We sell servo amplifiers and the motors that go with them, to builders of packaging machines and small machine tools. We have the motors made under contract, and need a brushless AC servo motor of 0.75 kW.

1. Volume: 20,000 a year.
2. Output: 2.4 N m continuous at 3,000 rpm, 7.2 N m peak, 6,000 rpm at most. Axes are horizontal, so no holding brake.
3. Supply: our 200 V amplifier gives 5.6 A continuous and 17 A peak.
4. Mounting: 90 mm square flange, four M6 screws on a 100 mm circle, pilot 80 h7 and 5 mm high.
5. Shaft: 16 h6, ending 40 mm ahead of the flange, with the outer 30 mm free for the coupling. Keyway 5 mm wide, 3 mm deep and 25 mm long, starting 2 mm from the tip. M4 thread in the end.
6. Shaft load: 320 N across at the tip, together with 280 N pushed towards the motor.
7. Position: absolute within the turn from power-up, without homing.
8. Plugs: our cables fit an MS3102A18-10P for power and a CM10-R10P for position. The power cable must leave to one side and lead away from the machine wall. Either plug must come off with the other in place.
9. Room behind the flange, without the cables' plugs: 165 mm long, 105 mm above the shaft's axis, 50 mm below and beside it. The power connection may reach 70 mm on its own side.
10. Mass: 4.2 kg at most.
11. Surroundings: 0 to 40 °C, coolant and wash-down, IP67 everywhere but where the shaft comes out. Gearbox oil may splash the shaft there.
12. Repair: our workshop must be able to change the position sensor without pulling the rotor.
13. Cost: aim for 120 euros ex works, tooling included over five years.

---

**What the load cases are**

The continuous point is 2.4 N m × 314 rad/s = 754 W. At 5.6 A it asks for 0.43 N m per ampere. The shaft's worst case is 320 N at the tip with 280 N inward and 7.2 N m of torque. The flange, shaft and plugs are given. Current, sealing and cost decide most of the rest.

**Decisions**

1. **Tooth coils, 12 slots and 8 poles.** A distributed winding might fit the length, but its coils must be inserted and laced, which the price does not carry. Here a needle winds each tooth. A 2 mm needle cannot enter a 2 mm slot mouth, so the core is a chain of twelve teeth on 0.4 mm hinges. It is opened straight for winding, then closed and welded along one seam. The stack is 158 sheets of 0.35 mm, 55.3 mm long. The peak sets this: with 154 sheets it would need an estimated 17.2 A, and the amplifier gives 17.

2. **27 turns a coil, four coils in series.** The stack's length brings 0.44 N m/A, a little above the 0.43 of the continuous point. That needs a flux linkage of 0.44 / (1.5 · 4 · √2) = 52 mWb a phase. With 108 turns that is 0.48 mWb a tooth, and 0.48 mWb / 709 mm² = 0.68 T over its share of the bore, so the magnets are strong ones, N48SH, 3.6 mm thick at the crown. The gap over their glass band is 0.6 mm. The 1 mm wire carries 5.6 / 0.785 = 7.1 A/mm². Hot back-EMF at 6,000 rpm is 0.44 · 628 / √3 = 160 V between lines, and cold it is 173 V, both below the 200 V supply.

3. **Two magnet rows, 7.5° apart.** Twelve slots and eight poles cog every 15°, so half that step sets one row against the other. At 6,000 rpm a 9 g magnet pulls outward with 0.009 · 0.0211 · 628² = 75 N. Epoxy and the band share it.

4. **An extruded frame between two cast brackets.** A cast pot would need draft: 1° over the frame's 73.9 mm is 1.3 mm a side to turn away. A 6063 extrusion is parallel and costs little tooling. It is shrunk on the stator 0.10 to 0.12 mm tight. Heating to 125 °C takes (23 − 12)·10⁻⁶ · 83 · 105 = 0.096 mm of that, so a 3 mm radial pin keys the core at any heat. The pin is set in an epoxy that withstands coolant and the frame's heat, because its press fit and the rating label alone would not surely seal the hole. Hollow corners lie 5.6 mm from the M6 screws' axes, enough for their 10 mm heads.

5. **The front bearing is fixed and the rear one slides.** This keeps the coupling end in place. The bearings' centres are 90.4 mm apart and the tip is 47.5 mm ahead of the front one. The front bearing takes 320 · (1 + 47.5/90.4) = 488 N, the rear 168 N.
   - The front is a 6204. With 280 N inward its equivalent load is 0.56 · 488 + 1.85 · 280 = 791 N. Against a rating of about 13 kN that gives some 24,000 h at 3,000 rpm.
   - The rear is a 6202 in a steel sleeve, because a sliding ring would wear bare aluminium. Two nested wave washers preload both bearings with about 90 N.

6. **One C45 shaft.** Bending stress is highest in the 15.6 mm undercut at the shoulder: 32 · 320 · 30 / (π · 15.6³) = 26 MPa. With peak torque and the inward push it comes to 32 MPa. Tripled for the notches that is 96 MPa, and C45 bears some 250 MPa in reversed bending. The given 16 mm end sets the size, not strength.

7. **The oil seal's housing also retains the bearing.** A separate retainer would add a piece and screws. The housing's land touches the bearing's outer ring while its back stays 0.2 mm off the bracket, so the ring is always clamped. Its nose ends 9.4 mm ahead of the flange, which leaves the coupling its 30 mm. The lip runs at π · 0.0199 · 100 = 6.3 m/s, and is FKM.

8. **A position sensor without bearings of its own.** A complete encoder with bearings and a coupling costs more and adds length. Here a 44 mm glass disc turns on the motor's shaft under a fixed board. Its hub sits on a 1:10 taper: one M4 screw draws it on, and an M5 screw pushes it off. The rotor stays in. A steel plate screens the disc's side from the winding.

9. **The power plug points 35° rearward of straight across.** Straight across, the cable would run along the machine wall. Straight back, the plug would stand over the encoder's, which comes off upward. As placed, the encoder plug's axis is 18 mm from the terminal box's flank.

10. **Every joint between housings has a rubber seal.** Five O-rings of 1.5 mm cord lie in rebates, squeezed by 20 % to 1.2 mm. Flat nitrile gaskets seal the terminal box and both receptacles. The box's gasket is also the grommet of the four power leads. Three leads come from a ring-shaped board that joins the coils; the earth lead has its own screw in the rear bracket. The six encoder leads are clipped inside the cover.

**Making 20,000 a year**

- Front bracket, rear bracket, seal housing, terminal box, encoder base: A380 die castings, with draft and cored pockets. Little but seats, spigots, joint faces and screw holes is machined. Milling them from solid would break the price.
- Frame: extruded, sawn, bored, tapped.
- Stator and rotor sheets: stamped in progressive dies. Encoder shield and balance plates: stamped from strip.
- Box gasket: moulded in nitrile. Shipping caps: moulded in LDPE. Both boards: FR4.
- Shaft, bearing sleeve, encoder hub: turned. The shaft's seats are ground.
- Bobbin ends in PPS-GF40, encoder cover in PBT-GF30: injection-moulded. Slot liners: PPSU film, formed hot and cut to length.
- Bought: bearings, oil seal, magnets, disc, receptacles, O-rings, wave washers, fasteners.

**Assembly and service**

1. Stack the core, open it, fit liners and bobbin ends, wind, close and weld.
2. Solder the connection board on, varnish, shrink the frame over the stator, press the pin in with epoxy on it.
3. Press the core stacks and two brass balance plates on the shaft, then bond, band and magnetise the magnets.
4. Fit the rear bearing, the front bracket with its bearing, the circlip and the seal housing.
5. Fit the rear bracket with sleeve, earth lead and wave washers.
6. Guide the rotor in from the front.
7. Build up the encoder: base, shield, hub, disc, board, cover.
8. Draw the leads through, fit the terminal box, solder the receptacle outside it and screw it on. Store the angle to the poles.

To change the encoder, take off cover, board and hub, fit the new hub, centre and bond its disc on the turning shaft, then store the angle again.

**Check against the brief**

- Volume: the processes suit 20,000 a year.
- Continuous 2.4 N m at 5.6 A: to be tested. 0.44 · 5.6 = 2.46 N m leaves 0.06 N m for the drag of seal, bearings and iron, which must be worked out first. A phase has 108 · 0.149 m = 16.1 m of wire, 0.46 Ω when hot, so the copper loses 3 · 5.6² · 0.46 = 43 W.
- Peak 7.2 N m: to be tested. It is estimated to need 17.2 · 154 / 158 = 16.8 A and the amplifier gives 17. That is only 1 % inside the limit, on an estimate, so before release the torque at 17 A must be measured on a hot motor, and sheets added if it falls short.
- 6,000 rpm: to be tested under load. Cold back-EMF is estimated at 173 V.
- Flange, pilot, shaft and keyway: met as drawn. Flange 90 mm square, M6 holes on 100 mm, pilot 79.98 mm and 5 mm high; shaft 16 mm, 30 mm free, M4 in its end; keyway 5 × 3 × 25 mm, 2 mm from the tip.
- Shaft loads: met, 96 MPa of 250 in the shaft with its notches, and an equivalent 791 N on the front bearing, rated 13 kN.
- Absolute position: to be tested.
- Plugs: types and cable direction met; removal to be tested with the cables' own plugs.
- Room: met. 146.9 mm long (165 allowed), 94.5 mm above the axis (105), 45 mm below it (50), 45.1 mm beside it over the labels (50), 61 mm at the capped power receptacle (70).
- Mass: met at an estimated 3.75 kg, of 4.2.
- IP67, coolant and 0 to 40 °C: to be tested. The shaft's lip seal is outside IP67; how well its FKM lip holds back splashed gearbox oil needs a test too. The stator pin's hole is closed by its press fit and the epoxy round the pin, under the rating label.
- Encoder change: the rotor stays in, but the workshop needs the means to centre a new disc. Until that tool is designed and tried, this isn't met.
- Cost: not costed. Parts, labour and tooling, spread over 100,000 motors, must be added up against the 120 euros. Needle-wound teeth, die castings, the extruded frame and an encoder without bearings serve it.

Weak spots I accept, but for the second, which stays open:
- The seal housing bridges from its screws to the bearing, so they take 0.5 N m and no more.
- An inward push above the 90 N preload moves the shaft through the front bearing's axial play, and the encoder must tolerate that. The brief's 280 N does so; before release that play must be compared with the change of gap the sensor can bear.
- The frame's wall is only 1.0 mm beside its end counterbores at the hollow corners.
- The rear bracket covers the line of the M6 screws, so they need an angled key from the side.

design.py (build123d, millimetres) builds the pieces and their assembly, and ends with product, the parts list, where each made piece names the folder of its shop programs. Its other words: bodies: what moves as one, the first standing still; joins: how the copies of a body hold; joints: a tree, each at 0 in the pose drawn; after: joints that move first; order: each copy with the way it comes from, and how far; show: about six seconds of the product at work; along: threaded on before the wire is fixed; window: a spring in windows of both bodies; in_place: wound, tied or threaded where it sits; yearly: how many are made in a year; spec: the ratings, loads, sizes and flows of such a product; drives: what moves each axis; harnesses: wires and cables with their ends, holds and runs, cut to length; tolerances: datums, sizes and fits that matter, by piece. Part 1 of 2:

FILE: design.py
"""Brushless AC servo motor: 90 mm flange, 0.75 kW, 3000 rpm, keyed shaft, oil seal, absolute encoder."""
from math import cos, radians, sin, tan

from build123d import *


# Round pieces are built along Z, which runs rearward; Y is up. A name in _X is a station behind the flange face.
FLANGE = 90
HALF = FLANGE / 2
MOTOR = Plane.YZ.shift_origin((0, 0, HALF)).location
STOCK = 0.5  # on cast and sawn faces that are machined
DRAFT, CORE_DRAFT = 1, 3
PLAY, FRAME_PLAY = 0.03, 0.02  # off the diameter of the encoder base's pilot, and of the brackets' spigots, which centre the rotor
LEAD_IN = 0.4
PITCH = {2.5: 0.45, 3: 0.5, 4: 0.7, 5: 0.8}
CLEAR = {2.5: 2.9, 3: 3.4, 4: 4.5, 6: 6.6}
SPRING_WASHER = {2.5: (5.1, 0.6), 3: (5.6, 0.8), 4: (7, 1)}  # outside, thickness
CORD, GLAND_W, GLAND_H = 1.5, 1.9, 1.2  # O-rings and their rebates

# Bearings (bore, outside, width, inner ring) and oil seal
FRONT_BEARING, FRONT_BEARING_X = (20, 47, 14, 28.6), 0.5  # 6204
REAR_BEARING, REAR_BEARING_X = (15, 35, 11, 21.4), 92.4  # 6202
BALL = 0.14  # radius of the ball track over (outside - bore)
OIL_SEAL = (20, 36, 7)
CIRCLIP_GROOVE, CIRCLIP_T = (19, 1.3), 1.2  # DIN 471 for 20
# Two nested wave washers of three waves: together about 107 N/mm and 2.85 high when free, so 90 N and 760 MPa as fitted (1020 MPa if the gap is 0.3 short)
WAVE_WASHER, WAVE_WASHERS, WAVE_GAP = (34.5, 27.7, 0.38), 2, 2  # outside, bore, strip; how many; fitted height
WAVE_SET = 0.2

# Front bracket: flange 90, pilot 80 h7, holes for M6 on PCD 100
FLANGE_T, FLANGE_CORNER_D, FLANGE_STEP = 7.5, 118, 34
MOUNT_PCD = 100
PILOT_D, PILOT_H = 80 - 0.02, 5
FRAME_X = 9.5
TIE_PCD, FRONT_TIE_ANGLE, REAR_TIE_ANGLE = 95, 60, 30  # M4 screws of both brackets
TIE_POCKET_W, TIE_POCKET_H = 9, 6
RIB_CORE, RIB_CORE_D = (40.8, 22.8), 5  # cored holes under the frame's ribs that take no screw
RECESS_D = 66  # its floor is level with the flange face
SHOULDER_D, FRONT_HUB_D, FRONT_FLOOR_X = 40, 54, 3.5
COLLAR_X = FRONT_BEARING_X + FRONT_BEARING[2]
FRONT_HUB_X = COLLAR_X + 2  # the bearing goes in from the front, against this shoulder
RETAINER_PCD, RETAINER_BOSS, RETAINER_BOSS_X = 59, 7.6, 11
SPIGOT_H, ROOM_D, RIB_W = 4.5, 80, 2.5

# Seal housing
SEAL_RIM_D = RECESS_D - 0.1
SEAL_BACK_X, SEAL_LAND_D = -0.2, FRONT_BEARING[1] - 0.2  # its back stays off the bracket, so its land clamps the outer ring
NOSE_D, NOSE_X, NOSE_BORE, NOSE_EDGE, NOSE_ROOT = 41, -9.4, 31, 1.2, 1.5  # 0.6 behind the shaft's shoulder
SEAL_POCKET_R, SEAL_POCKET_H, SEAL_RIB_W, SEAL_POCKET_BLEND = (21.6, 29.8), 3, 4.8, 0.8
SEAL_SCREW_X, SEAL_SCREW_POCKET, SEAL_SCREW_BOSS = -2.5, 7, 12

# Frame
REAR_X = 83.4
FRAME_L = REAR_X - FRAME_X
FRAME_BORE = 83
STOP_H, STOP_LAND, STOP_RAMP, STOP_ROOT = 0.5, 2, 7, 0.2  # the shoulder that the stator stops on
REAR_SPIGOT_D, REAR_SPIGOT_H = FRAME_BORE + 2 * GLAND_W, 3  # enters a counterbore round the stator's end
FRAME_SWELL = 0.06  # the stator's shrink fit widens that counterbore by so much, and the spigot is turned to suit; the frame is drawn unstretched
BORE_BAND, SEAT_POSITION = 0.022, 0.02  # tolerances: the frame's bore (IT6), and each bearing seat to its bracket's spigot
FLAT_W, CORNER_FLAT = 56, 44.4  # the hollow corners leave 5.6 round each mounting bolt, for ISO 4762 M6 on an ISO 7092 washer
TOP_GROOVE_W, TOP_GROOVE_PITCH, TOP_GROOVES = 2.7, 4, 4
SIDE_GROOVE_W, GROOVE_EDGE = 5, 20
TIE_DEPTH = 15

# Stator: a chain of 12 teeth on 11 thin hinges. It is punched round, opened out straight for winding, closed again, and laser-welded along its one seam.
# Opened, the teeth stand 21.2 apart: the 2 mm needle has 10.5 between the tips and 6.2 between full coils.
SLOTS = 12
SHEET, SHEETS = 0.35, 158  # the dies count sheets out to the stack's height, within 0.2; drawn without their varnish
STACK_X, STACK = 26, SHEET * SHEETS
STATOR_D, STATOR_BORE = FRAME_BORE + 0.1, 49  # shrink fit, 0.10 to 0.12 tight, which grips up to 125 C; the pin keys it at any heat
STATOR_PIN, STATOR_PIN_R, STATOR_PIN_X = (3, 4), 40.5, 53  # through the frame's far side, set in epoxy, under the rating label
DOWEL_FIT, REAM_STOCK, REAM_LEAD = 0.02, 0.2, 0.8  # interference; the drill is so much thinner, and goes so much deeper, than the reamer
RIM_GROOVE_W, RIM_GROOVE_R = STATOR_PIN[0] + 0.06, STATOR_PIN_R - 0.2  # behind each tooth, for the winder's jaws; one takes the pin
TOOTH_W, TIP_R, TIP_SLOPE, YOKE_R, SLOT_MOUTH, SLOT_CORNER = 5.9, 25.5, 15, 36.9, 2, 0.8
HINGE_R, HINGE_T, HINGE_RELIEF, HINGE_SCALLOP_D = 41, 0.4, (2.7, 0.7), 8  # 5 % strain when open
SEAM_GROOVE_R, SEAM_GROOVE_D = 41.1, 2  # the weld's bead lies in it, below the rim
SLIT = 0.02  # the yoke is sheared without scrap and its faces butt; drawn as a hairline
PEG_R, PEG_D, PEG_H = 38, 1.8, 2
LINER_T, LINER_CUFF = 0.35, 2.8  # 3 mm of creepage and clearance from the wire over the cuff to the iron
LINER_LAP = (27.8, 30.8)  # its two flaps overlap between these radii
WIRE, WIRE_PITCH, FIRST_TURN_R = 1, 1.05, 36  # the pitch holds the enamel
LAYERS = [range(0, 10), range(8, 0, -1), range(2, 7), range(5, 0, -1)]  # places along the tooth: 27 turns
SADDLE_W, SADDLE_H, SADDLE_R = 6.7, 4.2, 1.8  # the bobbin under the end turns
CHEEK_H, POST_H, BOBBIN_FOOT = 6.7, 9, LINER_CUFF + 0.2  # its inner and outer cheek, and its foot between the cuffs
BOARD_T, LEAD_H = 1.6, 11.3
STAR_BOARD_D, STAR_BOARD_BORE, LEAD_HOLE = 78, 46, 1.3
STAR_BOARD_X = STACK_X + STACK + POST_H

# Rotor: 8 poles in two skewed rows
POLES, SKEW = 8, 7.5
CORE_D, CORE_BORE, CORE_RIB = 40, 24, 0.8
MAGNET_H, MAGNET_CROWN, BOND, BAND_T = 3.6, 10, 0.03, 0.3
MAGNET_L, MAGNET_PLAY = 27.1, 0.1  # shorter than its half of the core; play to each rib
BALANCE_D, BALANCE_T, BALANCE_HOLE, BALANCE_PCD, BALANCE_SINK = 46, 2.5, 3, 35, 0.6

# Shaft: end 16 h6 with a DIN 6885 keyway and a DIN 332 M4 centre
SHAFT_D, TIP_X, SHOULDER_X = 16, -40, -10
KEY_W, KEY_H, KEY_L, KEY_START = 5, 3, 25, 2
JOURNAL_FIT, CORE_FIT = 0.01, 0.05  # interference
UNDERCUT_L, UNDERCUT_H = 2, 0.2  # DIN 509 E 0.6 x 0.2 at the shoulder
SEAL_TRACK_D, SEAL_TRACK_X = 19.9, -3.6  # within 20 h11 (DIN 3760); the bearing passes over the seal's track without touching it
COLLAR_D, NECK_D = 28, 20
STUB_D, STUB_X, CONE, CONE_L = 10, 114.4, 1 / 10, 8  # the encoder's taper, by its small end
CENTRE_DEPTH = 13

# Rear bracket
BASE_X = 108.9
REAR_L = BASE_X - REAR_X
REAR_PARTING, REAR_CHAMFER = 15, 16.5
REAR_HUB_D, REAR_HOLE, REAR_RIB_Z, BASE_SCREW_BOSS = 44.5, 26, 17, 8.8
REAR_ROOM_D = 82  # its wall and the hub keep 3 mm from the connection board's copper
SLEEVE_D, SLEEVE_FIT, SLEEVE_BORE = 38, 0.07, REAR_BEARING[1] + 0.01  # steel seat of the sliding bearing
RELIEF_R, RELIEF_Z = FRAME_BORE / 2 + 0.3, 0.5  # in the spigot, 2.6 clear of the stator's end
REAR_HUB_Z = REAR_BEARING_X - REAR_X
REAR_FLOOR_Z = REAR_HUB_Z + REAR_BEARING[2] + WAVE_GAP
SLEEVE_L = REAR_FLOOR_Z - REAR_HUB_Z
DECK_H, DECK_FAR, DECK_EAR = 48.5, 13.5, 19.5  # the platform under the terminal box
WINDOW_Y = -18.5  # near edge of the lead window
CORNER_POCKET = [(-42.5, 11.5), (-32.6, 29.8), (-33.2, 32.5), (-33.2, 38), (-30.5, 40.5), (-30.5, 45), (-38, 45), (-38, 39.5), (-42.5, 39.5)]
EARTH_R, EARTH_ANGLE, EARTH_Z, EARTH_BOSS, LUG_T = 30.5, 45, 15.8, 9, 0.8
EARTH_DEPTH = 8.3
TAP_DEPTH = {2.5: 5.8, 3: 8.5, 4: 9.2}  # drilled depth of short blind threads

# Terminal box: X points along the power receptacle
BOX_ANGLE = 35
BOX = Pos(110, -31.4, HALF + DECK_H) * Rot(0, 0, BOX_ANGLE - 90)
BOX_L, BOX_W, BOX_H, BOX_TOP_L, BOX_KNEE = 42, 39, 46, 32, 22
BOX_CROWN, BOX_EDGE, BOX_WALL, BOX_LEDGE, BOX_SKIRT = 10, 3, 3, 9, 2.5
BOX_MOUTH, BOX_MOUTH_R = 30, 12.5  # behind the receptacle
FOOT_T, FOOT_SEAT_T, FOOT_SEAT, FOOT_BLEND = 5.3, 4, 4, 0.5
BOX_SCREWS = [(86.7, -41.7), (105.6, -41.7), (86.7, 9.3), (105.6, 16)]  # in plan
BOX_GASKET = [(84.9, -35.2), (91.7, -42), (100.6, -42), (107.4, -35.2), (107.4, 6), (101.7, 14), (84.9, 2.3)]
BOX_GASKET_W, BOX_GASKET_R, BOX_GASKET_T, BOX_GASKET_SEAT = 3.1, 5, 1, 0.8
GROMMET_AT, GROMMET_BORE, GROMMET_H = (98.4, -7), 4.1, 4.5  # the gasket's plug in the lead window

# Receptacles: MS3102A18-10P (1 1/8-18 UNEF) for power, CM10-R10P for the encoder
POWER_Z, POWER_BORE = 27.5, 27
POWER_FLANGE, POWER_FLANGE_T, POWER_HOLES = 35, 2.8, 27
POWER_THREAD, POWER_L, POWER_PINS, POWER_CUPS = 28.5, 22.5, 6.8, 11  # class 2A crests are 28.32 to 28.54
POWER_BACK, CUP_SLEEVE = 6, (3.4, 4.2, 6)  # heat-shrink over each solder cup: bore, outside, length
SIGNAL_X, SIGNAL_BORE = 133.9, 19.5
SIGNAL_FLANGE, SIGNAL_FLANGE_T, SIGNAL_HOLES = 25, 1.5, 19
SIGNAL_D, SIGNAL_L, SIGNAL_CUPS = 18.6, 11, 9
SIGNAL_PINS = [(2.6 * (k - (n - 1) / 2), y) for n, y in ((3, 2.4), (4, 0), (3, -2.4)) for k in range(n)]
POWER_GASKET_T, SIGNAL_GASKET_T, SQUEEZE = 0.8, 1, 0.25
POWER_GAP, SIGNAL_GAP = POWER_GASKET_T * (1 - SQUEEZE), SIGNAL_GASKET_T * (1 - SQUEEZE)
POWER_CAP = (POWER_THREAD, 15.5, 34, 28.1)  # what it grips, length, rim, bore of its bead
SIGNAL_CAP = (SIGNAL_D, 10, 25, 18.3)
CAP_WALL, CAP_TOP, CAP_BAND = 0.9, 1.3, 2
CAP_PLAY, CAP_BEAD, CAP_RAMP = 0.2, 1.5, 1  # only the bead near the mouth grips, 15 to 35 N to pull off

# Encoder base, cover and works
COVER_X, END_X = 118.9, 146.9
BASE_T = COVER_X - BASE_X
OCTAGON, OCTAGON_CHAMFER, OCTAGON_R = 82, 12, 4
OCTAGON_PCD, BASE_SCREW_ANGLE, COVER_SCREW_ANGLE = 92, 40, 54
BASE_FLOOR, BASE_DISH_D, BASE_RIM_D, BASE_SPIGOT, BASE_HOLE = 3, 68, 72.6, 2.5, 20
POST_PCD, POST_D, POST_ANGLE, POST_Z = 56, 6.5, 30, 15
BOARD_PIN, BOARD_PIN_DEPTH, BOARD_PIN_HOLE = (2.5, 8), 5, 2.55  # two dowels, on posts of their own, locate the board
SHIELD_ANGLE, SHIELD_Z, SHIELD_D, SHIELD_T, SHIELD_BORE, SHIELD_NOTCH = 90, 8, 66, 0.8, 18, 9
COVER_FLANGE_T, COVER_D, COVER_END_D, COVER_WALL, COVER_NOTCH = 6.5, 78, 76, 2.5, 9
COVER_POCKET, COVER_CORE = [(23, 33.8), (23, 39.5), (9, 39.5)], (27, 32)  # cored in the flange
PAD_W, PAD_H = 26, 42.5
INSERT_D, INSERT_L, INSERT_THREAD = 3.5, 4, 2.5  # knurled brass, moulded in
CLIP_BOSS, CLIP_BOSS_D, CLIP_BOSS_H, CLIP_PILOT = (13, 20), 6, 5.5, 2.4  # in the cover, for the clip of the encoder's leads
CLIP_BORE, CLIP_T, CLIP_W, CLIP_REACH, CLIP_ANGLE = 2.4, 0.8, 6.5, 6.5, 215
HUB_X, HUB_D, HUB_L, HUB_FLANGE_D, HUB_FLANGE_T, DISC_Z = 106.9, 16, 15, 24, 1.5, 13.5
HUB_FLOOR, HUB_WELL_D = (8.3, 10.8), 8  # the screw's head lies sunk in the hub, under the board
GLUE_BED_D, GLUE_BED_H = 19, 0.15  # outside this the flange is set back, for a line of elastic adhesive under the disc
DISC_D, DISC_T, TRACK_R = 44, 1, 19.5
ENCODER_BOARD_D, ENCODER_BOARD_HOLE = 66, 3.2  # a full disc, which shuts the leads off from all that turns

# Electrics
RATED_VOLTS, RATED_AMPS = 200, 5.6
PHASES, PHASE_PAD_R = {"U": (3, 91), "V": (4, 109), "W": (5, 127)}, 25.8  # first tooth and angle of the lead's pad
SIGNALS = {"+5V": (8, "red"), "GND": (5, "black"), "MR": (1, "blue"), "MRR": (2, "white"), "BAT": (4, "orange"), "SHD": (10, "grey")}  # pins of the CM10-R10P
ENCODER_PLUG = (0, -11)
LEAD_LOOP = [[96.4, -12, 103], [93.4, -5, 113]]  # slack to solder the receptacle outside its box
SIGNAL_LOOP = [[139.4, 12, 31], [140.4, 22, 41], [138.4, 16, 51]]  # slack to plug in before the cover shuts

# Labels: length, height, station of the middle
LABEL_T, LABEL_R = 0.1, 1.5
WARNING_LABEL = (28, 25, 47.5)
RATING_LABEL = (50, 25, 46)


def polar(r, angle):
    return r * cos(radians(angle)), r * sin(radians(angle))


def bolt_circle(d, angle, count=4):
    return [polar(d / 2, angle + 360 * k / count) for k in range(count)]


def square(pitch):
    return [(x * pitch / 2, y * pitch / 2) for x, y in ((1, 1), (-1, 1), (-1, -1), (1, -1))]


def section(points):
    """Half section of a round piece, from (radius, z) corners."""
    with BuildSketch(Plane.XZ) as half:
        with BuildLine():
            Polyline(*points, close=True)
        make_face()
    return half.sketch


def ring(outside, inside):
    with BuildSketch() as flat:
        Circle(outside / 2)
        Circle(inside / 2, mode=Mode.SUBTRACT)
    return flat.sketch


def tapped_hole(d, depth):
    """A blind thread below z = 0, with the point of its drill."""
    core = (d - PITCH[d]) / 2
    with BuildPart() as hole:
        revolve(section([(0, 0), (d / 2, 0), (d / 2, 1.5 * PITCH[d] - depth), (core, 1.5 * PITCH[d] - depth), (core, -depth), (0, -depth - core * tan(radians(20)))]), Axis.Z)
    return hole.part


def dowel_hole(d, depth):
    """A blind reamed hole below z = 0, with the end of its drill."""
    r, core = (d - DOWEL_FIT) / 2, (d - REAM_STOCK) / 2
    with BuildPart() as hole:
        revolve(section([(0, 0), (r, 0), (r, -depth), (core, -depth), (core, -depth - REAM_LEAD), (0, -depth - REAM_LEAD - core * tan(radians(20)))]), Axis.Z)
    return hole.part


def barrel_outline():
    """The barrel with its four flats; the hollow corners clear the mounting bolts."""
    with BuildSketch() as outline:
        Rectangle(2 * CORNER_FLAT, 2 * CORNER_FLAT, rotation=45)
        Rectangle(FLANGE, FLANGE, mode=Mode.INTERSECT)
        RectangleRounded(FLANGE, FLAT_W, 1)
        RectangleRounded(FLAT_W, FLANGE, 1)
        fillet([v for v in outline.vertices() if max(abs(v.X), abs(v.Y)) < HALF - 5], 3)
    return outline.sketch


def spigot(bore, length, x, way):
    """Corners of a bracket's turned spigot on the face at x, from its end to the face."""
    r = (bore - FRAME_PLAY) / 2
    return [(r - LEAD_IN, x + way * length), (r, x + way * (length - LEAD_IN)), (r, x)]


FRONT_SPIGOT, REAR_SPIGOT = spigot(FRAME_BORE, SPIGOT_H, FRAME_X, 1), spigot(REAR_SPIGOT_D + FRAME_SWELL, REAR_SPIGOT_H, 0, -1)


def front_seat():
    """Corners of the front bracket's bore, from the recess: O-ring rebate, bearing seat, shoulder."""
    r, floor = FRONT_BEARING[1] / 2, SEAL_BACK_X + GLAND_H
    return [(r + GLAND_W, 0), (r + GLAND_W, floor), (r + 0.3, floor), (r, floor + 2 * LEAD_IN), (r, COLLAR_X), (SHOULDER_D / 2, COLLAR_X), (SHOULDER_D / 2, FRONT_HUB_X)]


def make_front_bracket(as_cast=False):
    seat_r, rim_r = FRONT_BEARING[1] / 2, FLANGE_CORNER_D / 2 + 1
    with BuildPart() as bracket:
        with BuildSketch(Plane.XY.offset(FLANGE_T)) as plate:
            Rectangle(FLANGE, FLANGE)
            Circle(FLANGE_CORNER_D / 2, mode=Mode.INTERSECT)
            fillet(plate.vertices(), 1)
        extrude(amount=-FLANGE_T - STOCK, taper=DRAFT)
        # Pad against the frame, cut back at the corners for the heads of the mounting bolts
        with BuildSketch(Plane.XY.offset(FLANGE_T)) as pad:
            Rectangle(FLANGE, FLANGE)
            side = [(HALF, FLANGE_STEP), (HALF - 2, FLANGE_STEP), (HALF - 5, FLAT_W / 2 + 0.5), (CORNER_FLAT / cos(radians(45)) - FLAT_W / 2 - 0.5, FLAT_W / 2 + 0.5)]
            with PolarLocations(0, 4):
                Polygon(*side[::-1], (HALF, HALF), *[(y, x) for x, y in side], align=None, mode=Mode.SUBTRACT)
            fillet(pad.vertices(), 0.8)
        extrude(amount=FRAME_X + STOCK - FLANGE_T)
        # Pilot and spigot
        extrude(ring(PILOT_D + 3 * STOCK, RECESS_D - 3 * STOCK), -PILOT_H - STOCK, taper=2)
        with BuildSketch(Plane.XY.offset(FRAME_X)):
            Circle(FRAME_BORE / 2 + STOCK)
        extrude(amount=SPIGOT_H + STOCK, taper=2)
        with BuildSketch(Plane.XY.offset(FRAME_X + SPIGOT_H + STOCK)):
            Circle(ROOM_D / 2 - 0.4)
        extrude(amount=FRONT_FLOOR_X - FRAME_X - SPIGOT_H - STOCK, taper=CORE_DRAFT, mode=Mode.SUBTRACT)
        fillet(bracket.edges(Select.LAST).filter_by(GeomType.CIRCLE).sort_by(Axis.Z)[0], 1.5)
        # Bearing hub with the bosses of the retainer screws, and its ribs
        with BuildSketch(Plane.XY.offset(FRONT_FLOOR_X)):
            Circle(FRONT_HUB_D / 2 + 0.3)
        extrude(amount=FRONT_HUB_X + STOCK - FRONT_FLOOR_X, taper=CORE_DRAFT)
        fillet(bracket.edges(Select.LAST).group_by(Axis.Z)[0], 1)
        with BuildSketch(Plane.XY.offset(FRONT_FLOOR_X)), PolarLocations(RETAINER_PCD / 2, 4, 45):
            Circle(RETAINER_BOSS / 2)
        extrude(amount=RETAINER_BOSS_X - FRONT_FLOOR_X, taper=CORE_DRAFT)
        with BuildSketch(Plane.XY.offset(FRONT_FLOOR_X - 1)):
            with PolarLocations((FRONT_HUB_D + ROOM_D) / 4, 8):
                Rectangle((ROOM_D - FRONT_HUB_D) / 2 + 2, RIB_W + 0.5)
        extrude(amount=FLANGE_T, taper=CORE_DRAFT)
        revolve(section([(0, -1), (seat_r - 0.25, -1), (seat_r - 0.8, COLLAR_X - STOCK), (SHOULDER_D / 2 - STOCK, COLLAR_X - STOCK),
                         (SHOULDER_D / 2 - 0.7, FRONT_HUB_X + 1), (0, FRONT_HUB_X + 1)]), Axis.Z, mode=Mode.SUBTRACT)
        # Pockets of the frame screws, open to the sides
        x, y = polar(TIE_PCD / 2, FRONT_TIE_ANGLE)
        with BuildSketch(Plane.XY.offset(-1)):
            with PolarLocations(0, 4):
                SlotCenterPoint((x, y + 4), (x, y), TIE_POCKET_W + 0.5)
        extrude(amount=TIE_POCKET_H + 1, taper=CORE_DRAFT + 1, mode=Mode.SUBTRACT)
        with BuildSketch(Plane.XY.offset(FRAME_X + STOCK)):
            with PolarLocations(0, 4), Locations(RIB_CORE):
                Circle(RIB_CORE_D / 2)
        extrude(amount=FRONT_FLOOR_X - FRAME_X, taper=CORE_DRAFT + 1, mode=Mode.SUBTRACT)
        if as_cast:
            return bracket.part
        # Turned from the front: flange face, pilot, recess, O-ring rebate, bearing seat H7
        revolve(section([(0, FRONT_HUB_X), *front_seat()[::-1], (RECESS_D / 2, 0), (RECESS_D / 2, 0.3 - PILOT_H), (RECESS_D / 2 + 0.3, -PILOT_H), (PILOT_D / 2 - LEAD_IN, -PILOT_H),
                         (PILOT_D / 2, LEAD_IN - PILOT_H), (PILOT_D / 2, 0), (rim_r, 0), (rim_r, -PILOT_H - 1), (0, -PILOT_H - 1)]), Axis.Z, mode=Mode.SUBTRACT)
        # Turned from the rear: hub's end and spigot
        revolve(section([(0, FRONT_HUB_X), (ROOM_D / 2 - 3, FRONT_HUB_X), (ROOM_D / 2 - 3, FRAME_X + SPIGOT_H), *FRONT_SPIGOT, (rim_r, FRAME_X),
                         (rim_r, FRONT_HUB_X + 1), (0, FRONT_HUB_X + 1)]), Axis.Z, mode=Mode.SUBTRACT)
        for pcd, angle, screw in ((MOUNT_PCD, 45, 6), (TIE_PCD, FRONT_TIE_ANGLE, 4)):
            with PolarLocations(pcd / 2, 4, angle):
                Hole(CLEAR[screw] / 2)
        with PolarLocations(RETAINER_PCD / 2, 4, 45):
            add(tapped_hole(3, TAP_DEPTH[3]), rotation=(180, 0, 0), mode=Mode.SUBTRACT)
    return bracket.part


def make_seal_housing(as_cast=False):
    """Carries the oil seal, and is the front bearing's retainer."""
    rim_r, seat_r, land_r, floor = SEAL_RIM_D / 2, OIL_SEAL[1] / 2, SEAL_LAND_D / 2, NOSE_X + OIL_SEAL[2] + 0.3
    with BuildPart() as housing:
        revolve(section([(NOSE_BORE / 2, SEAL_BACK_X), (SHOULDER_D / 2, SEAL_BACK_X), (SHOULDER_D / 2 + 0.2, FRONT_BEARING_X + STOCK), (land_r + 0.4, FRONT_BEARING_X + STOCK),
                         (land_r + STOCK, SEAL_BACK_X + STOCK), (rim_r + STOCK, SEAL_BACK_X + STOCK), (rim_r + 0.3, -PILOT_H), (NOSE_D / 2 + 0.3, -PILOT_H), (NOSE_D / 2, NOSE_X - STOCK),
                         (seat_r - 0.3, NOSE_X - STOCK), (seat_r - 0.75, floor - STOCK), (NOSE_BORE / 2 + 0.25, floor - STOCK)]), Axis.Z)
        fillet(housing.edges().filter_by_position(Axis.Z, -PILOT_H - 0.1, 0.1 - PILOT_H).sort_by(SortBy.LENGTH)[0], NOSE_ROOT)
        fillet(housing.edges().group_by(Axis.Z)[0].sort_by(SortBy.LENGTH)[-1], NOSE_EDGE)
        # Eight pockets between ribs
        with BuildSketch(Plane.XY.offset(SEAL_POCKET_H - PILOT_H)) as pockets:
            add(ring(2 * SEAL_POCKET_R[1], 2 * SEAL_POCKET_R[0]))
            with PolarLocations(0, 4, 0, 180):
                Rectangle(RECESS_D, SEAL_RIB_W, mode=Mode.SUBTRACT)
            with PolarLocations(RETAINER_PCD / 2, 4, 45):
                Circle(SEAL_SCREW_BOSS / 2, mode=Mode.SUBTRACT)
            fillet(pockets.vertices(), 1.2)
        extrude(amount=-SEAL_POCKET_H - 1, taper=-2 * CORE_DRAFT, mode=Mode.SUBTRACT)
        fillet(housing.edges(Select.LAST).group_by(Axis.Z)[-1], SEAL_POCKET_BLEND)
        # Screw seats, open to the rim
        with BuildSketch(Plane.XY.offset(-PILOT_H)):
            with PolarLocations(RETAINER_PCD / 2 + 3, 4, 45):
                SlotCenterToCenter(6, SEAL_SCREW_POCKET)
        extrude(amount=PILOT_H + SEAL_SCREW_X, taper=2 * CORE_DRAFT, mode=Mode.SUBTRACT)
        if as_cast:
            return housing.part
        # Turned: land, back, rim, nose, seal seat H8
        revolve(section([(0, FRONT_BEARING_X), (land_r, FRONT_BEARING_X), (land_r, SEAL_BACK_X), (rim_r - LEAD_IN, SEAL_BACK_X), (rim_r, SEAL_BACK_X - LEAD_IN), (rim_r, NOSE_X),
                         (seat_r + 0.3, NOSE_X), (seat_r, NOSE_X + 0.8), (seat_r, floor), (0, floor)]), Axis.Z, mode=Mode.INTERSECT)
        with PolarLocations(RETAINER_PCD / 2, 4, 45):
            Hole(CLEAR[3] / 2)
    return housing.part


def frame_profile():
    """The extruded section."""
    with BuildSketch() as grooves:
        for side in (1, -1):
            with Locations([(side * (GROOVE_EDGE - TOP_GROOVE_W / 2 - k * TOP_GROOVE_PITCH), 0) for k in range(TOP_GROOVES)]):
                Rectangle(TOP_GROOVE_W, FLANGE + 2)
            with Locations((0, side * (GROOVE_EDGE - SIDE_GROOVE_W / 2))):
                Rectangle(FLANGE + 2, SIDE_GROOVE_W)
        Circle(HALF - 0.1, mode=Mode.SUBTRACT)
    with BuildSketch() as profile:
        add(barrel_outline())
        add(grooves.sketch, mode=Mode.SUBTRACT)
        fillet([v for v in profile.vertices() if 7 < min(abs(v.X), abs(v.Y)) < GROOVE_EDGE + 1], 0.35)
    return profile.sketch


def frame_mouth(end, inward, depth):
    """Corners of the counterbore in one end of the frame; an O-ring lies on its floor."""
    r, floor = FRAME_BORE / 2, end + inward * depth
    return [(r + GLAND_W, end), (r + GLAND_W, floor), (r + 0.2, floor), (r, floor + inward * LEAD_IN)]


def stator_stop():
    """Corners of the shoulder in the frame, from the rear. The stator's edge meets its root radius."""
    r, z = FRAME_BORE / 2, STACK_X - FRAME_X - STOP_ROOT
    return [(r, z), (r - STOP_H, z), (r - STOP_H, z - STOP_LAND), (r, z - STOP_LAND - STOP_RAMP)]


FRONT_MOUTH, REAR_MOUTH = frame_mouth(0, 1, GLAND_H), frame_mouth(FRAME_L, -1, REAR_SPIGOT_H + GLAND_H)


def make_frame():
    with BuildPart() as frame:
        extrude(frame_profile(), FRAME_L)
        revolve(section([(0, 0), *FRONT_MOUTH, *stator_stop()[::-1], *REAR_MOUTH[::-1], (0, FRAME_L)]), Axis.Z, mode=Mode.SUBTRACT)
        with PolarLocations(TIE_PCD / 2, 4, FRONT_TIE_ANGLE):
            add(tapped_hole(4, TIE_DEPTH), rotation=(180, 0, 0), mode=Mode.SUBTRACT)
        with Locations((0, 0, FRAME_L)), PolarLocations(TIE_PCD / 2, 4, REAR_TIE_ANGLE):
            add(tapped_hole(4, TIE_DEPTH), mode=Mode.SUBTRACT)
        with BuildSketch(Plane.YZ), Locations((0, STATOR_PIN_X - FRAME_X)):
            Circle((STATOR_PIN[0] - DOWEL_FIT) / 2)
        extrude(amount=HALF, mode=Mode.SUBTRACT)
    return frame.part


def slot_side(tip_gap, yoke_gap=0):
    """Corners of one side of a slot that lies along X, from the tooth's tip round to the yoke; the gaps are those of its ends to the slot's middle."""
    half = 180 / SLOTS
    tip, *yoke = [tuple(Vector(p).rotate(Axis.Z, -half))[:2] for p in ((TIP_R, TOOTH_W / 2), (YOKE_R, TOOTH_W / 2), (YOKE_R, YOKE_R * tan(radians(half / 2))))]
    return [(tip[0] - (tip[1] + tip_gap) * tan(radians(half - TIP_SLOPE)), -tip_gap), tip, *yoke, (YOKE_R, -yoke_gap)]


def slot_outline():
    side = [(STATOR_BORE / 2 - 1, -SLOT_MOUTH / 2), *slot_side(SLOT_MOUTH / 2)[:-1]]
    with BuildSketch() as slot:
        Polygon(*side, *[(x, -y) for x, y in side[::-1]], align=None)
        fillet([v for v in slot.vertices() if abs(v.Y) > SLOT_MOUTH and v.X < YOKE_R - 0.1], SLOT_CORNER)
    return slot.sketch


SEAM_ANGLE, *HINGE_ANGLES = [360 * (k + 0.5) / SLOTS for k in range(SLOTS)]
HINGE_RELIEF_R, HINGE_SCALLOP_R = HINGE_R - (HINGE_T + HINGE_RELIEF[1]) / 2, HINGE_R + (HINGE_T + HINGE_SCALLOP_D) / 2


def stator_rim():
    with BuildSketch() as rim:
        Circle(STATOR_D / 2)
        with PolarLocations(RIM_GROOVE_R, SLOTS):
            RectangleRounded(RIM_GROOVE_W, RIM_GROOVE_W, 0.2, align=(Align.MIN, Align.CENTER), mode=Mode.SUBTRACT)
        with PolarLocations(HINGE_SCALLOP_R, SLOTS, SEAM_ANGLE):
            Circle(HINGE_SCALLOP_D / 2, mode=Mode.SUBTRACT)
    return rim.sketch


def make_stator_lamination():
    hinges = [Rot(0, 0, angle) for angle in HINGE_ANGLES]
    with BuildPart() as sheet:
        with BuildSketch():
            add(stator_rim())
            Circle(STATOR_BORE / 2, mode=Mode.SUBTRACT)
            with PolarLocations(0, SLOTS, SEAM_ANGLE):
                add(slot_outline(), mode=Mode.SUBTRACT)
            with PolarLocations(PEG_R, SLOTS):  # for the stacking pins, then the bobbins' pegs
                Circle(PEG_D / 2, mode=Mode.SUBTRACT)
            # Each hinge is the web between a scallop in the rim and a relief slot, at the end of a slit through the yoke
            with Locations(hinges):
                Rectangle(HINGE_RELIEF_R, SLIT, align=(Align.MIN, Align.CENTER), mode=Mode.SUBTRACT)
                with Locations((HINGE_RELIEF_R, 0)):
                    SlotOverall(*HINGE_RELIEF, rotation=90, mode=Mode.SUBTRACT)
            # The seam's slit runs out into the weld's groove
            with Locations(Rot(0, 0, SEAM_ANGLE)):
                Rectangle(SEAM_GROOVE_R, SLIT, align=(Align.MIN, Align.CENTER), mode=Mode.SUBTRACT)
                with Locations((SEAM_GROOVE_R, 0)):
                    Circle(SEAM_GROOVE_D / 2, mode=Mode.SUBTRACT)
        extrude(amount=SHEET)
    return sheet.part


def liner_skin():
    """The outside of the slot liner's section: from the edge of the lower flap, along tip, tooth and yoke, to the edge of the upper flap."""
    under, over = LINER_T + 0.1, 0.05
    with BuildLine(mode=Mode.PRIVATE) as skin:
        FilletPolyline((LINER_LAP[1], -under), *slot_side(under, over), (LINER_LAP[0], -over), radius=SLOT_CORNER)
    return skin.wire()


def make_slot_liner():
    """Wraps one side of a coil. Its flaps stand open for winding; folded, they close the slot's mouth and part the phases."""
    skin = liner_skin()
    with BuildPart() as liner:
        with BuildSketch(Plane.XY.offset(-LINER_CUFF)):
            sweep(Edge.make_line(skin @ 0, skin @ 0 - Vector(0, LINER_T)), skin)
        extrude(amount=STACK + 2 * LINER_CUFF, dir=(0, 0, 1))
    return liner.part


def make_bobbin_end():
    """Stands on the end of a tooth: a saddle for the end turns between two cheeks."""
    inner, outer = FIRST_TURN_R - (len(LAYERS[0]) - 0.5) * WIRE_PITCH - 0.05, FIRST_TURN_R + WIRE_PITCH / 2 + 0.05
    with BuildPart() as bobbin:
        with BuildSketch(Plane.YZ.offset(inner - 0.5)) as saddle:
            Rectangle(SADDLE_W, SADDLE_H, align=(Align.CENTER, Align.MIN))
            fillet(saddle.vertices().group_by(Axis.Y)[-1], SADDLE_R)
        extrude(amount=outer - inner + 1)
        for start, thick, wide, high in ((inner - 1.1, 1.1, 11, CHEEK_H), (outer, 1.5, 17, POST_H), (outer + 0.5, 2.4, 6, BOBBIN_FOOT + 1.2)):
            with BuildSketch():
                with Locations((start + thick / 2, 0)):
                    Rectangle(thick, wide)
            extrude(amount=high, taper=DRAFT)
        split(bisect_by=Plane.XY.offset(BOBBIN_FOOT))
        with BuildSketch(Plane.XY.offset(BOBBIN_FOOT)), Locations((inner - 1, 0)):
            Rectangle(outer - inner + 3.8, TOOTH_W - 0.2, align=(Align.MIN, Align.CENTER))
        extrude(amount=-BOBBIN_FOOT, taper=DRAFT)
        with BuildSketch():
            with Locations((PEG_R, 0)):
                Circle((PEG_D - 0.15) / 2)
        extrude(amount=-PEG_H)
        chamfer(bobbin.edges().sort_by(Axis.Z)[0], 0.3)
    return bobbin.part


TURNS = [(layer, place) for layer, places in enumerate(LAYERS) for place in places]


def turn_at(layer, place):
    """Where a turn lies beside its tooth: along the radius, and across."""
    return FIRST_TURN_R - place * WIRE_PITCH, (SADDLE_W + WIRE) / 2 + layer * WIRE_PITCH


def turn_radius(layer):
    return SADDLE_R + WIRE / 2 + layer * WIRE_PITCH


COIL_START = (FIRST_TURN_R, -turn_at(*TURNS[0])[1])
COIL_END = turn_at(*TURNS[-1])


def make_coil():
    """One enamelled wire. Each turn steps to its next place at the front end; both leads stand out at the rear."""
    flat, front, rear = SADDLE_W / 2 - SADDLE_R, SADDLE_R - SADDLE_H, STACK + SADDLE_H - SADDLE_R
    with BuildPart() as coil:
        with BuildLine() as path:
            for this, following in zip(TURNS, TURNS[1:]):
                (x0, y0), (x1, y1), r = turn_at(*this), turn_at(*following), turn_radius(following[0])
                climb, last = y1 - y0, following == TURNS[-1]
                down = Line((x0, -y0, STACK + LEAD_H if this == TURNS[0] else rear), (x0, -y0, front - climb))
                corner = TangentArc(down @ 1, (x0, -flat, front - r), tangent=(0, 0, -1))
                across = Line(corner @ 1, (x0, flat, front - r))
                helix = [(x0 + (x1 - x0) * a / 90, flat + r * sin(radians(a)), front - r * cos(radians(a))) for a in range(0, 91, 9)]
                step = Spline(*helix, tangents=[(0, 1, 0), (0, 0, 1)])
                up = Line(step @ 1, (x1, y1, STACK + LEAD_H if last else rear))
                if not last:
                    corner = TangentArc(up @ 1, (x1, flat, rear + r), tangent=(0, 0, 1))
                    across = Line(corner @ 1, (x1, -flat, rear + r))
                    TangentArc(across @ 1, (x1, -y1, rear), tangent=(0, -1, 0))
        with BuildSketch(Plane((*COIL_START, STACK + LEAD_H))):
            Circle(WIRE / 2)
        sweep(path=path.wire())
    return coil.part


def make_connection_board():
    with BuildPart() as board:
        extrude(ring(STAR_BOARD_D, STAR_BOARD_BORE), BOARD_T)
        with PolarLocations(0, SLOTS), Locations(COIL_START, COIL_END):
            Hole(LEAD_HOLE / 2)
    return board.part


def make_rotor_lamination():
    with BuildPart() as sheet:
        with BuildSketch():
            Circle(CORE_D / 2)
            with PolarLocations(CORE_D / 2, POLES, 180 / POLES):  # ribs that locate the magnets
                RectangleRounded(2 * CORE_RIB, CORE_RIB, 0.2)
            Circle(CORE_BORE / 2, mode=Mode.SUBTRACT)
        extrude(amount=SHEET)
    return sheet.part


CROWN_CENTRE = CORE_D / 2 + MAGNET_H - MAGNET_CROWN


def make_magnet():
    with BuildPart() as magnet:
        with BuildSketch():
            with Locations((CROWN_CENTRE, 0)):
                Circle(MAGNET_CROWN)
            Circle(CORE_D / 2 + BOND, mode=Mode.SUBTRACT)
            with Locations(((CORE_RIB / 2 + MAGNET_PLAY) / sin(radians(180 / POLES)), 0)):
                Polygon((0, 0), polar(CORE_D, -180 / POLES), polar(CORE_D, 180 / POLES), align=None, mode=Mode.INTERSECT)
        extrude(amount=MAGNET_L)
    return magnet.part


def make_magnet_band():
    """Glass tape, taut from crown to crown."""
    with BuildPart() as band:
        for r, mode in ((MAGNET_CROWN + BAND_T, Mode.ADD), (MAGNET_CROWN + BOND, Mode.SUBTRACT)):
            with BuildSketch() as hull:
                RegularPolygon(CROWN_CENTRE + r / cos(radians(180 / POLES)), POLES)
                fillet(hull.vertices(), r)
            extrude(amount=MAGNET_L, mode=mode)
    return band.part


def make_balance_plate():
    with BuildPart() as plate:
        extrude(ring(BALANCE_D, CORE_BORE), BALANCE_T)
        chamfer(plate.faces().sort_by(Axis.Z)[0].inner_wires()[0].edges(), BALANCE_SINK)  # leads it on, and clears the root of the shaft's collar
        with PolarLocations(BALANCE_PCD / 2, POLES):  # take the balancing putty
            Hole(BALANCE_HOLE / 2)
    return plate.part


# Steps of the shaft from the tip: diameter, end station
SHAFT_STEPS = [(SHAFT_D, SHOULDER_X), (FRONT_BEARING[0] + JOURNAL_FIT, COLLAR_X), (COLLAR_D, STACK_X - BALANCE_T), (CORE_BORE + CORE_FIT, STACK_X + STACK + BALANCE_T + 2.1),
               (NECK_D, REAR_BEARING_X), (REAR_BEARING[0] + JOURNAL_FIT, REAR_BEARING_X + REAR_BEARING[2] + 1.5), (STUB_D + CONE * CONE_L, STUB_X)]
SHAFT_ROOT, SHAFT_CHAMFER, SHAFT_LEAD = 0.6, 0.5, 1.2  # root radius; the lead-ins are 0.5 deep and 1.2 long
CENTRE_SINK = 4.6
SEAL_TRACK = [(SEAL_TRACK_D / 2, SHOULDER_X), (SEAL_TRACK_D / 2, SEAL_TRACK_X), (SHAFT_STEPS[1][0] / 2, SEAL_TRACK_X + SHAFT_LEAD)]
ENCODER_CONE = [(SHAFT_STEPS[-1][0] / 2, STUB_X - CONE_L), (STUB_D / 2, STUB_X)]
UNDERCUT = [(SHAFT_D / 2, SHOULDER_X - UNDERCUT_L), (SHAFT_D / 2 - UNDERCUT_H, SHOULDER_X - UNDERCUT_L + UNDERCUT_H / tan(radians(15)))]
STUB_CHAMFER = 0.8


def shaft_section():
    corners = [(0, TIP_X), (SHAFT_D / 2 - SHAFT_CHAMFER, TIP_X), (SHAFT_D / 2, TIP_X + SHAFT_CHAMFER), *UNDERCUT]
    roots = []
    for (d0, x), (d1, _) in zip([(SHAFT_D - 2 * UNDERCUT_H, SHOULDER_X), *SHAFT_STEPS[1:]], SHAFT_STEPS[1:]):
        small, large, way = min(d0, d1) / 2, max(d0, d1) / 2, 1 if d1 > d0 else -1
        corners += [(small, x), (large - SHAFT_CHAMFER, x), (large, x + way * SHAFT_LEAD)][::way]
        roots.append(Vector(small, x))
    stub = SHAFT_STEPS[-1][0] / 2
    with BuildSketch(Plane.XZ) as half:
        Polygon(*corners, (stub, STUB_X - STUB_CHAMFER), (stub - STUB_CHAMFER, STUB_X), (0, STUB_X), align=None)
        fillet([half.vertices().sort_by_distance(root)[0] for root in roots], SHAFT_ROOT)
    return half.sketch


def make_shaft():
    with BuildPart() as shaft:
        revolve(shaft_section(), Axis.Z)
        for ground in (SEAL_TRACK, ENCODER_CONE):
            revolve(section([*ground, (COLLAR_D, ground[-1][1]), (COLLAR_D, ground[0][1])]), Axis.Z, mode=Mode.SUBTRACT)
        extrude(Pos(0, 0, FRONT_BEARING_X) * ring(COLLAR_D, CIRCLIP_GROOVE[0]), -CIRCLIP_GROOVE[1], mode=Mode.SUBTRACT)
        with BuildSketch(Plane.ZX.offset(SHAFT_D / 2 - KEY_H)):
            with Locations((TIP_X + KEY_START + KEY_L / 2, 0)):
                SlotOverall(KEY_L, KEY_W)
        extrude(amount=KEY_H + 1, mode=Mode.SUBTRACT)
        with Locations(Location((0, 0, TIP_X), (180, 0, 0)), Location((0, 0, STUB_X))):
            add(tapped_hole(4, CENTRE_DEPTH), mode=Mode.SUBTRACT)
            CounterSinkHole(4 / 2, CENTRE_SINK / 2, 1, 60)
    return shaft.part


OPEN_CORNERS = [Rot(0, 0, angle) for angle in (0, 180, 270)]  # the platform fills the fourth
DECK = Plane((0, DECK_H, -REAR_X), x_dir=(0, 0, 1), z_dir=(0, 1, 0))  # the motor's plan, on the rear bracket's platform


def gasket_outline(inset=0):
    with BuildSketch() as outline:
        Polygon(*BOX_GASKET, align=None)
        if inset:
            offset(amount=-inset, kind=Kind.INTERSECTION)
        fillet(outline.vertices(), BOX_GASKET_R - inset)
    return outline.sketch


def window_outline():
    with BuildSketch() as window:
        add(gasket_outline(BOX_GASKET_W + 0.3))
        split(bisect_by=Plane.ZX.offset(WINDOW_Y))
        fillet(window.vertices().group_by(Axis.Y)[0], 3)
    return window.sketch


def lead_window():
    """What the slide cores out of the rear bracket from above: the window inside the gasket, and leads for the two far screws."""
    with BuildPart() as core:
        with BuildSketch(DECK.offset(1)):
            add(window_outline())
        extrude(amount=-16, taper=CORE_DRAFT)
        with BuildSketch(DECK.offset(1)), Locations(BOX_SCREWS[2:]):
            Circle(1.35)
        extrude(amount=-6, taper=CORE_DRAFT + 1)
    return core.part


def rear_room():
    """The hollow of the rear bracket, before hub and ribs."""
    with BuildPart() as room:
        with BuildSketch(Plane.XY.offset(-REAR_SPIGOT_H - 1)):
            Circle(REAR_ROOM_D / 2 + 0.3)
        extrude(amount=REAR_FLOOR_Z + REAR_SPIGOT_H + 1, taper=2)
        fillet(room.edges().sort_by(Axis.Z)[-1], 1.5)
    return room.part

def make_rear_bracket(as_cast=False):
    seat_r, rim_r = SLEEVE_D / 2, 70
    with BuildPart() as bracket:
        # The front follows the frame; the rear fills the corners for the encoder base's screws
        with BuildSketch(Plane.XY.offset(REAR_PARTING)):
            add(barrel_outline())
            Polygon((-HALF, 0), (DECK_FAR, 0), (DECK_FAR, DECK_H + 0.7), (-HALF, DECK_H + 0.7), align=None)
        extrude(amount=-REAR_PARTING - STOCK, taper=0.6)
        with BuildSketch(Plane.XY.offset(REAR_PARTING)) as rear:
            Rectangle(FLANGE, FLANGE)
            chamfer(rear.vertices(), REAR_CHAMFER)
            fillet(rear.vertices(), 2)
            Polygon((-HALF, 0), (DECK_EAR, 0), (DECK_EAR, DECK_H + 0.7), (-HALF, DECK_H + 0.7), align=None)
        extrude(amount=REAR_L + STOCK - REAR_PARTING, taper=DRAFT)
        with BuildSketch():
            Circle(REAR_SPIGOT_D / 2 + STOCK)
        extrude(amount=-REAR_SPIGOT_H - STOCK, taper=2)
        add(rear_room(), mode=Mode.SUBTRACT)
        # Bearing hub, ribs and earth boss
        with BuildSketch(Plane.XY.offset(REAR_FLOOR_Z)):
            Circle(REAR_HUB_D / 2)
        extrude(amount=REAR_HUB_Z - STOCK - REAR_FLOOR_Z, taper=CORE_DRAFT)
        fillet(bracket.edges(Select.LAST).filter_by(GeomType.CIRCLE).sort_by(Axis.Z)[-1], 1.5)
        with BuildSketch(Plane.XY.offset(REAR_FLOOR_Z + 1)):
            with PolarLocations((REAR_HUB_D + REAR_ROOM_D) / 4, 4, EARTH_ANGLE):
                Rectangle((REAR_ROOM_D - REAR_HUB_D) / 2 + 3, RIB_W + 0.5)
        extrude(amount=REAR_RIB_Z - REAR_FLOOR_Z - 1, taper=CORE_DRAFT)
        with BuildSketch(Plane.XY.offset(REAR_FLOOR_Z)):
            with Locations(polar(EARTH_R, EARTH_ANGLE)):
                Circle(EARTH_BOSS / 2)
        extrude(amount=EARTH_Z - REAR_FLOOR_Z, taper=CORE_DRAFT)
        revolve(section([(0, REAR_HUB_Z - 1), (seat_r - 0.25, REAR_HUB_Z - 1), (seat_r - 0.8, REAR_FLOOR_Z - STOCK), (REAR_HOLE / 2 - 0.4, REAR_FLOOR_Z - STOCK),
                         (REAR_HOLE / 2 - 0.8, REAR_L + 1), (0, REAR_L + 1)]), Axis.Z, mode=Mode.SUBTRACT)
        add(lead_window(), mode=Mode.SUBTRACT)
        # Pockets of the frame screws: open to the sides, but round under the platform
        x, y = polar(TIE_PCD / 2, REAR_TIE_ANGLE)
        with BuildSketch(Plane.XY.offset(REAR_L + 1)):
            with Locations(OPEN_CORNERS), Locations((x + TIE_POCKET_W / 2, y + TIE_POCKET_W / 2)):
                RectangleRounded(2 * TIE_POCKET_W, 2 * TIE_POCKET_W, TIE_POCKET_W / 2)
            with Locations((-y, x)):
                Circle(TIE_POCKET_W / 2)
        extrude(amount=-TIE_POCKET_H - 1, taper=CORE_DRAFT + 1, mode=Mode.SUBTRACT)
        # Beside them, a boss stays round each of the encoder base's screws
        with BuildSketch(Plane.XY.offset(REAR_L - TIE_POCKET_H)):
            with Locations(OPEN_CORNERS), Locations(polar(OCTAGON_PCD / 2, BASE_SCREW_ANGLE)):
                Circle(BASE_SCREW_BOSS / 2)
        extrude(amount=TIE_POCKET_H + STOCK, taper=CORE_DRAFT)
        # Heavy places are cored: from the front along the ribs, from the rear in the corners
        with BuildSketch(Plane.XY.offset(-STOCK)):
            with Locations(OPEN_CORNERS), Locations(RIB_CORE[::-1]):
                Circle(RIB_CORE_D / 2)
        extrude(amount=4 * RIB_CORE_D, taper=2, mode=Mode.SUBTRACT)
        with BuildSketch(Plane.XY.offset(-STOCK)):
            with Locations(OPEN_CORNERS), Locations((x, y)):
                Circle((CLEAR[4] - STOCK) / 2)
            SlotCenterPoint((-y - 0.9, x - 1.1), (-y, x), RIB_CORE_D)
        extrude(amount=REAR_PARTING + 1, taper=1.5, mode=Mode.SUBTRACT)
        with BuildSketch(Plane.XY.offset(REAR_L + STOCK)) as pocket:
            Polygon(*CORNER_POCKET, align=None)
            fillet(pocket.vertices(), 2)
        extrude(amount=-REAR_FLOOR_Z, taper=1.5, mode=Mode.SUBTRACT)
        with BuildSketch(Plane.XY.offset(REAR_L + STOCK)):
            with Locations(OPEN_CORNERS), Locations(polar(HALF, BASE_SCREW_ANGLE + 10)):
                Circle(RIB_CORE_D / 2)
            with PolarLocations(OCTAGON_PCD / 2, 4, BASE_SCREW_ANGLE):  # leads for the tap drill
                Circle(1.4)
        extrude(amount=-TIE_POCKET_H, taper=CORE_DRAFT + 1, mode=Mode.SUBTRACT)
        if as_cast:
            return bracket.part
        # Turned: both faces, spigot, sleeve's seat H7, pilot hole and O-ring rebate for the encoder base
        revolve(section([(rim_r, 0), (rim_r, REAR_L), (REAR_HOLE / 2 + GLAND_W, REAR_L), (REAR_HOLE / 2 + GLAND_W, REAR_L - GLAND_H), (REAR_HOLE / 2, REAR_L - GLAND_H),
                         (REAR_HOLE / 2, REAR_FLOOR_Z), (seat_r, REAR_FLOOR_Z), (seat_r, REAR_HUB_Z + 1), (seat_r + LEAD_IN, REAR_HUB_Z), (REAR_HUB_D / 2 + 1, REAR_HUB_Z),
                         (REAR_HUB_D / 2 + 1, RELIEF_Z), (RELIEF_R, RELIEF_Z), (RELIEF_R, -REAR_SPIGOT_H), *REAR_SPIGOT]), Axis.Z, mode=Mode.INTERSECT)
        # Platform with the seat of the gasket
        split(bisect_by=DECK, keep=Keep.BOTTOM)
        extrude(DECK * gasket_outline(-0.3), -BOX_GASKET_SEAT, mode=Mode.SUBTRACT)
        with Locations(DECK), Locations(BOX_SCREWS):
            add(tapped_hole(3, TAP_DEPTH[3] - 1.5), mode=Mode.SUBTRACT)
        with PolarLocations(TIE_PCD / 2, 4, REAR_TIE_ANGLE):
            Hole(CLEAR[4] / 2)
        with Locations((0, 0, REAR_L)), PolarLocations(OCTAGON_PCD / 2, 4, BASE_SCREW_ANGLE):
            add(tapped_hole(4, TAP_DEPTH[4]), mode=Mode.SUBTRACT)
        with Locations((*polar(EARTH_R, EARTH_ANGLE), EARTH_Z)):
            add(tapped_hole(4, EARTH_DEPTH), rotation=(180, 0, 0), mode=Mode.SUBTRACT)
    return bracket.part


def make_bearing_sleeve():
    """Pressed into the rear bracket, and still 0.01 tight at 110 C. Its bore is honed to H5 in place; drawn at that size"""
    r, bore = (SLEEVE_D + SLEEVE_FIT) / 2, SLEEVE_BORE / 2
    with BuildPart() as sleeve:
        revolve(section([(bore + LEAD_IN, 0), (r, 0), (r, SLEEVE_L - 1), (r - LEAD_IN, SLEEVE_L), (bore, SLEEVE_L), (bore, 1)]), Axis.Z)
    return sleeve.part


PLAN = BOX.inverse() * Pos(0, 0, HALF + DECK_H)  # the motor's plan, on the sole of the terminal box


def hood(wall=0):
    """The terminal box's body, or with a wall the room in it."""
    lean = tan(radians(1.5 if wall else DRAFT))
    with BuildPart() as body:
        with BuildSketch(Plane.XZ) as side:
            Polygon((0.3 + BOX_H * lean, -2 * wall), (0.3, BOX_H), (-BOX_TOP_L, BOX_H), (-BOX_L, BOX_KNEE), (-BOX_L - BOX_KNEE * lean, -2 * wall), align=None)
            if wall:
                offset(amount=-wall, kind=Kind.INTERSECTION)
            fillet(side.vertices().group_by(Axis.Y)[-1].sort_by(Axis.X)[0], BOX_CROWN - wall)
            fillet(side.vertices().sort_by_distance((-BOX_L, BOX_KNEE))[0], BOX_CROWN - wall)
        extrude(amount=BOX_W, both=True)
        for flank in (1, -1):
            split(bisect_by=Plane((0, flank * (BOX_W / 2 - wall), 0), z_dir=(0, flank, lean)), keep=Keep.BOTTOM)
        flanks = body.faces().sort_by(Axis.Y)
        fillet([e for face in (flanks[0], flanks[-1]) for e in face.edges() if e.center().Z > 1 and e.center().X < -5], BOX_EDGE - wall / 2)
    return body.part


def box_bore():
    """What the slide cores behind the power receptacle."""
    with BuildPart() as bore:
        with BuildSketch(Plane.YZ.offset(2)):
            with Locations((0, POWER_Z)):
                RectangleRounded(BOX_MOUTH, BOX_MOUTH, BOX_MOUTH_R)
        extrude(amount=4 - BOX_TOP_L, taper=1.5)
        fillet(bore.edges().group_by(Axis.X)[0], 4)
    return bore.part


def box_cores():
    """Cored from below: the room for the leads inside the gasket, and a blind pocket in each overhang"""
    with BuildPart() as room:
        add(hood(BOX_WALL))
        extrude(Plane(PLAN).offset(-BOX_WALL) * gasket_outline(BOX_GASKET_W), BOX_H + BOX_WALL, taper=1.5, mode=Mode.INTERSECT)
        with BuildSketch(Plane.XY.offset(BOX_H)):  # a column stays for the receptacle's near screws
            with Locations((0, -BOX_W / 2)):
                RectangleRounded(2 * (TAP_DEPTH[3] + 2.5), BOX_W - POWER_HOLES + 7, 2.5)
        extrude(amount=-BOX_H - BOX_WALL, taper=1.5, mode=Mode.SUBTRACT)
    cores = [room.part]
    for x, keep, high, taper in ((REAR_X, Keep.BOTTOM, BOX_H, 1.5), (BASE_X - 1.3, Keep.TOP, BOX_LEDGE + 2, CORE_DRAFT)):
        with BuildPart() as core:
            with BuildSketch(Plane.XY.offset(-BOX_WALL)) as pocket:
                with Locations((-BOX_L / 2, 0)):
                    Rectangle(BOX_L - 2 * BOX_WALL, BOX_W - 2 * BOX_WALL)
                split(bisect_by=Plane(PLAN * Plane.YZ.offset(x).location), keep=keep)
                fillet(pocket.vertices(), 2)
            extrude(amount=high + BOX_WALL, taper=taper)
            add(hood(BOX_WALL - 0.5), mode=Mode.INTERSECT)
        cores.append(core.part)
    return cores


def make_terminal_box(as_cast=False):
    far, ear = DECK_FAR - 1, DECK_EAR
    with BuildPart() as box:
        add(hood())
        # Skirt of the corner that overhangs the frame
        sole = box.faces().sort_by(Axis.Z)[0]
        with BuildSketch(Plane(PLAN)):
            add(PLAN.inverse() * sole)
            Rectangle(2 * (REAR_X - 2), FLANGE, mode=Mode.INTERSECT)
        extrude(amount=BOX_SKIRT, dir=(0, 0, -1))
        # Foot, lower at the four screws
        with BuildSketch(mode=Mode.PRIVATE) as foot:
            Polygon((REAR_X, -HALF), (BASE_X, -HALF), (BASE_X, ear), (BASE_X - 6, ear), (BASE_X - 10, far), (REAR_X, far), align=None)
            fillet(foot.vertices(), 1.2)
        extrude(PLAN * foot.sketch, FOOT_SEAT_T, taper=DRAFT)
        with BuildSketch(Plane(PLAN).offset(FOOT_SEAT_T)):
            add(foot.sketch)
            offset(amount=-FOOT_SEAT_T * tan(radians(DRAFT)))
            for x, y in BOX_SCREWS:
                with Locations((x + (FOOT_SEAT if x > REAR_X + REAR_L / 2 else -FOOT_SEAT), y + (FOOT_SEAT if y > 0 else -FOOT_SEAT))):
                    RectangleRounded(4 * FOOT_SEAT, 4 * FOOT_SEAT, 2, mode=Mode.SUBTRACT)
        extrude(amount=FOOT_T - FOOT_SEAT_T)
        fillet([e for e in box.edges().filter_by_position(Axis.Z, FOOT_T - 0.01, FOOT_T + 0.01) if e.center().Y < -5 and e.is_interior], FOOT_BLEND)
        if as_cast:
            extrude(PLAN * foot.sketch, -STOCK)
        add([*box_cores(), box_bore()], mode=Mode.SUBTRACT)
        if as_cast:
            return box.part
        # Milled seat of the receptacle
        with Locations((0, 0, BOX_LEDGE)):
            Box(3, BOX_W + 2, BOX_H, align=(Align.MIN, Align.CENTER, Align.MIN), mode=Mode.SUBTRACT)
        with Locations(Plane.YZ.shift_origin((0, 0, POWER_Z))), Locations(square(POWER_HOLES)):
            add(tapped_hole(3, TAP_DEPTH[3]), mode=Mode.SUBTRACT)
        with Locations(PLAN), Locations(BOX_SCREWS):
            Hole(CLEAR[3] / 2, FOOT_T)
    return box.part


def make_box_gasket():
    """Gasket and grommet in one: the box clamps its rim, and its plug fills the lead window and grips the four leads."""
    plan = Pos(-REAR_X, 0)
    with BuildPart() as gasket:
        extrude(plan * gasket_outline(), BOX_GASKET_T)
        extrude(plan * window_outline(), -GROMMET_H, taper=CORE_DRAFT + 1)
        with Locations(plan), Locations(GROMMET_AT):
            Hole(GROMMET_BORE / 2)
        fillet(gasket.edges(Select.LAST).filter_by(GeomType.CIRCLE), 0.8)
    return gasket.part


def octagon():
    with BuildSketch() as outline:
        Rectangle(OCTAGON, OCTAGON)
        chamfer(outline.vertices(), OCTAGON_CHAMFER)
        fillet(outline.vertices(), OCTAGON_R)
    return outline.sketch


BOARD_POSTS, PIN_POSTS = bolt_circle(POST_PCD, POST_ANGLE, 3), bolt_circle(POST_PCD, 0, 2)
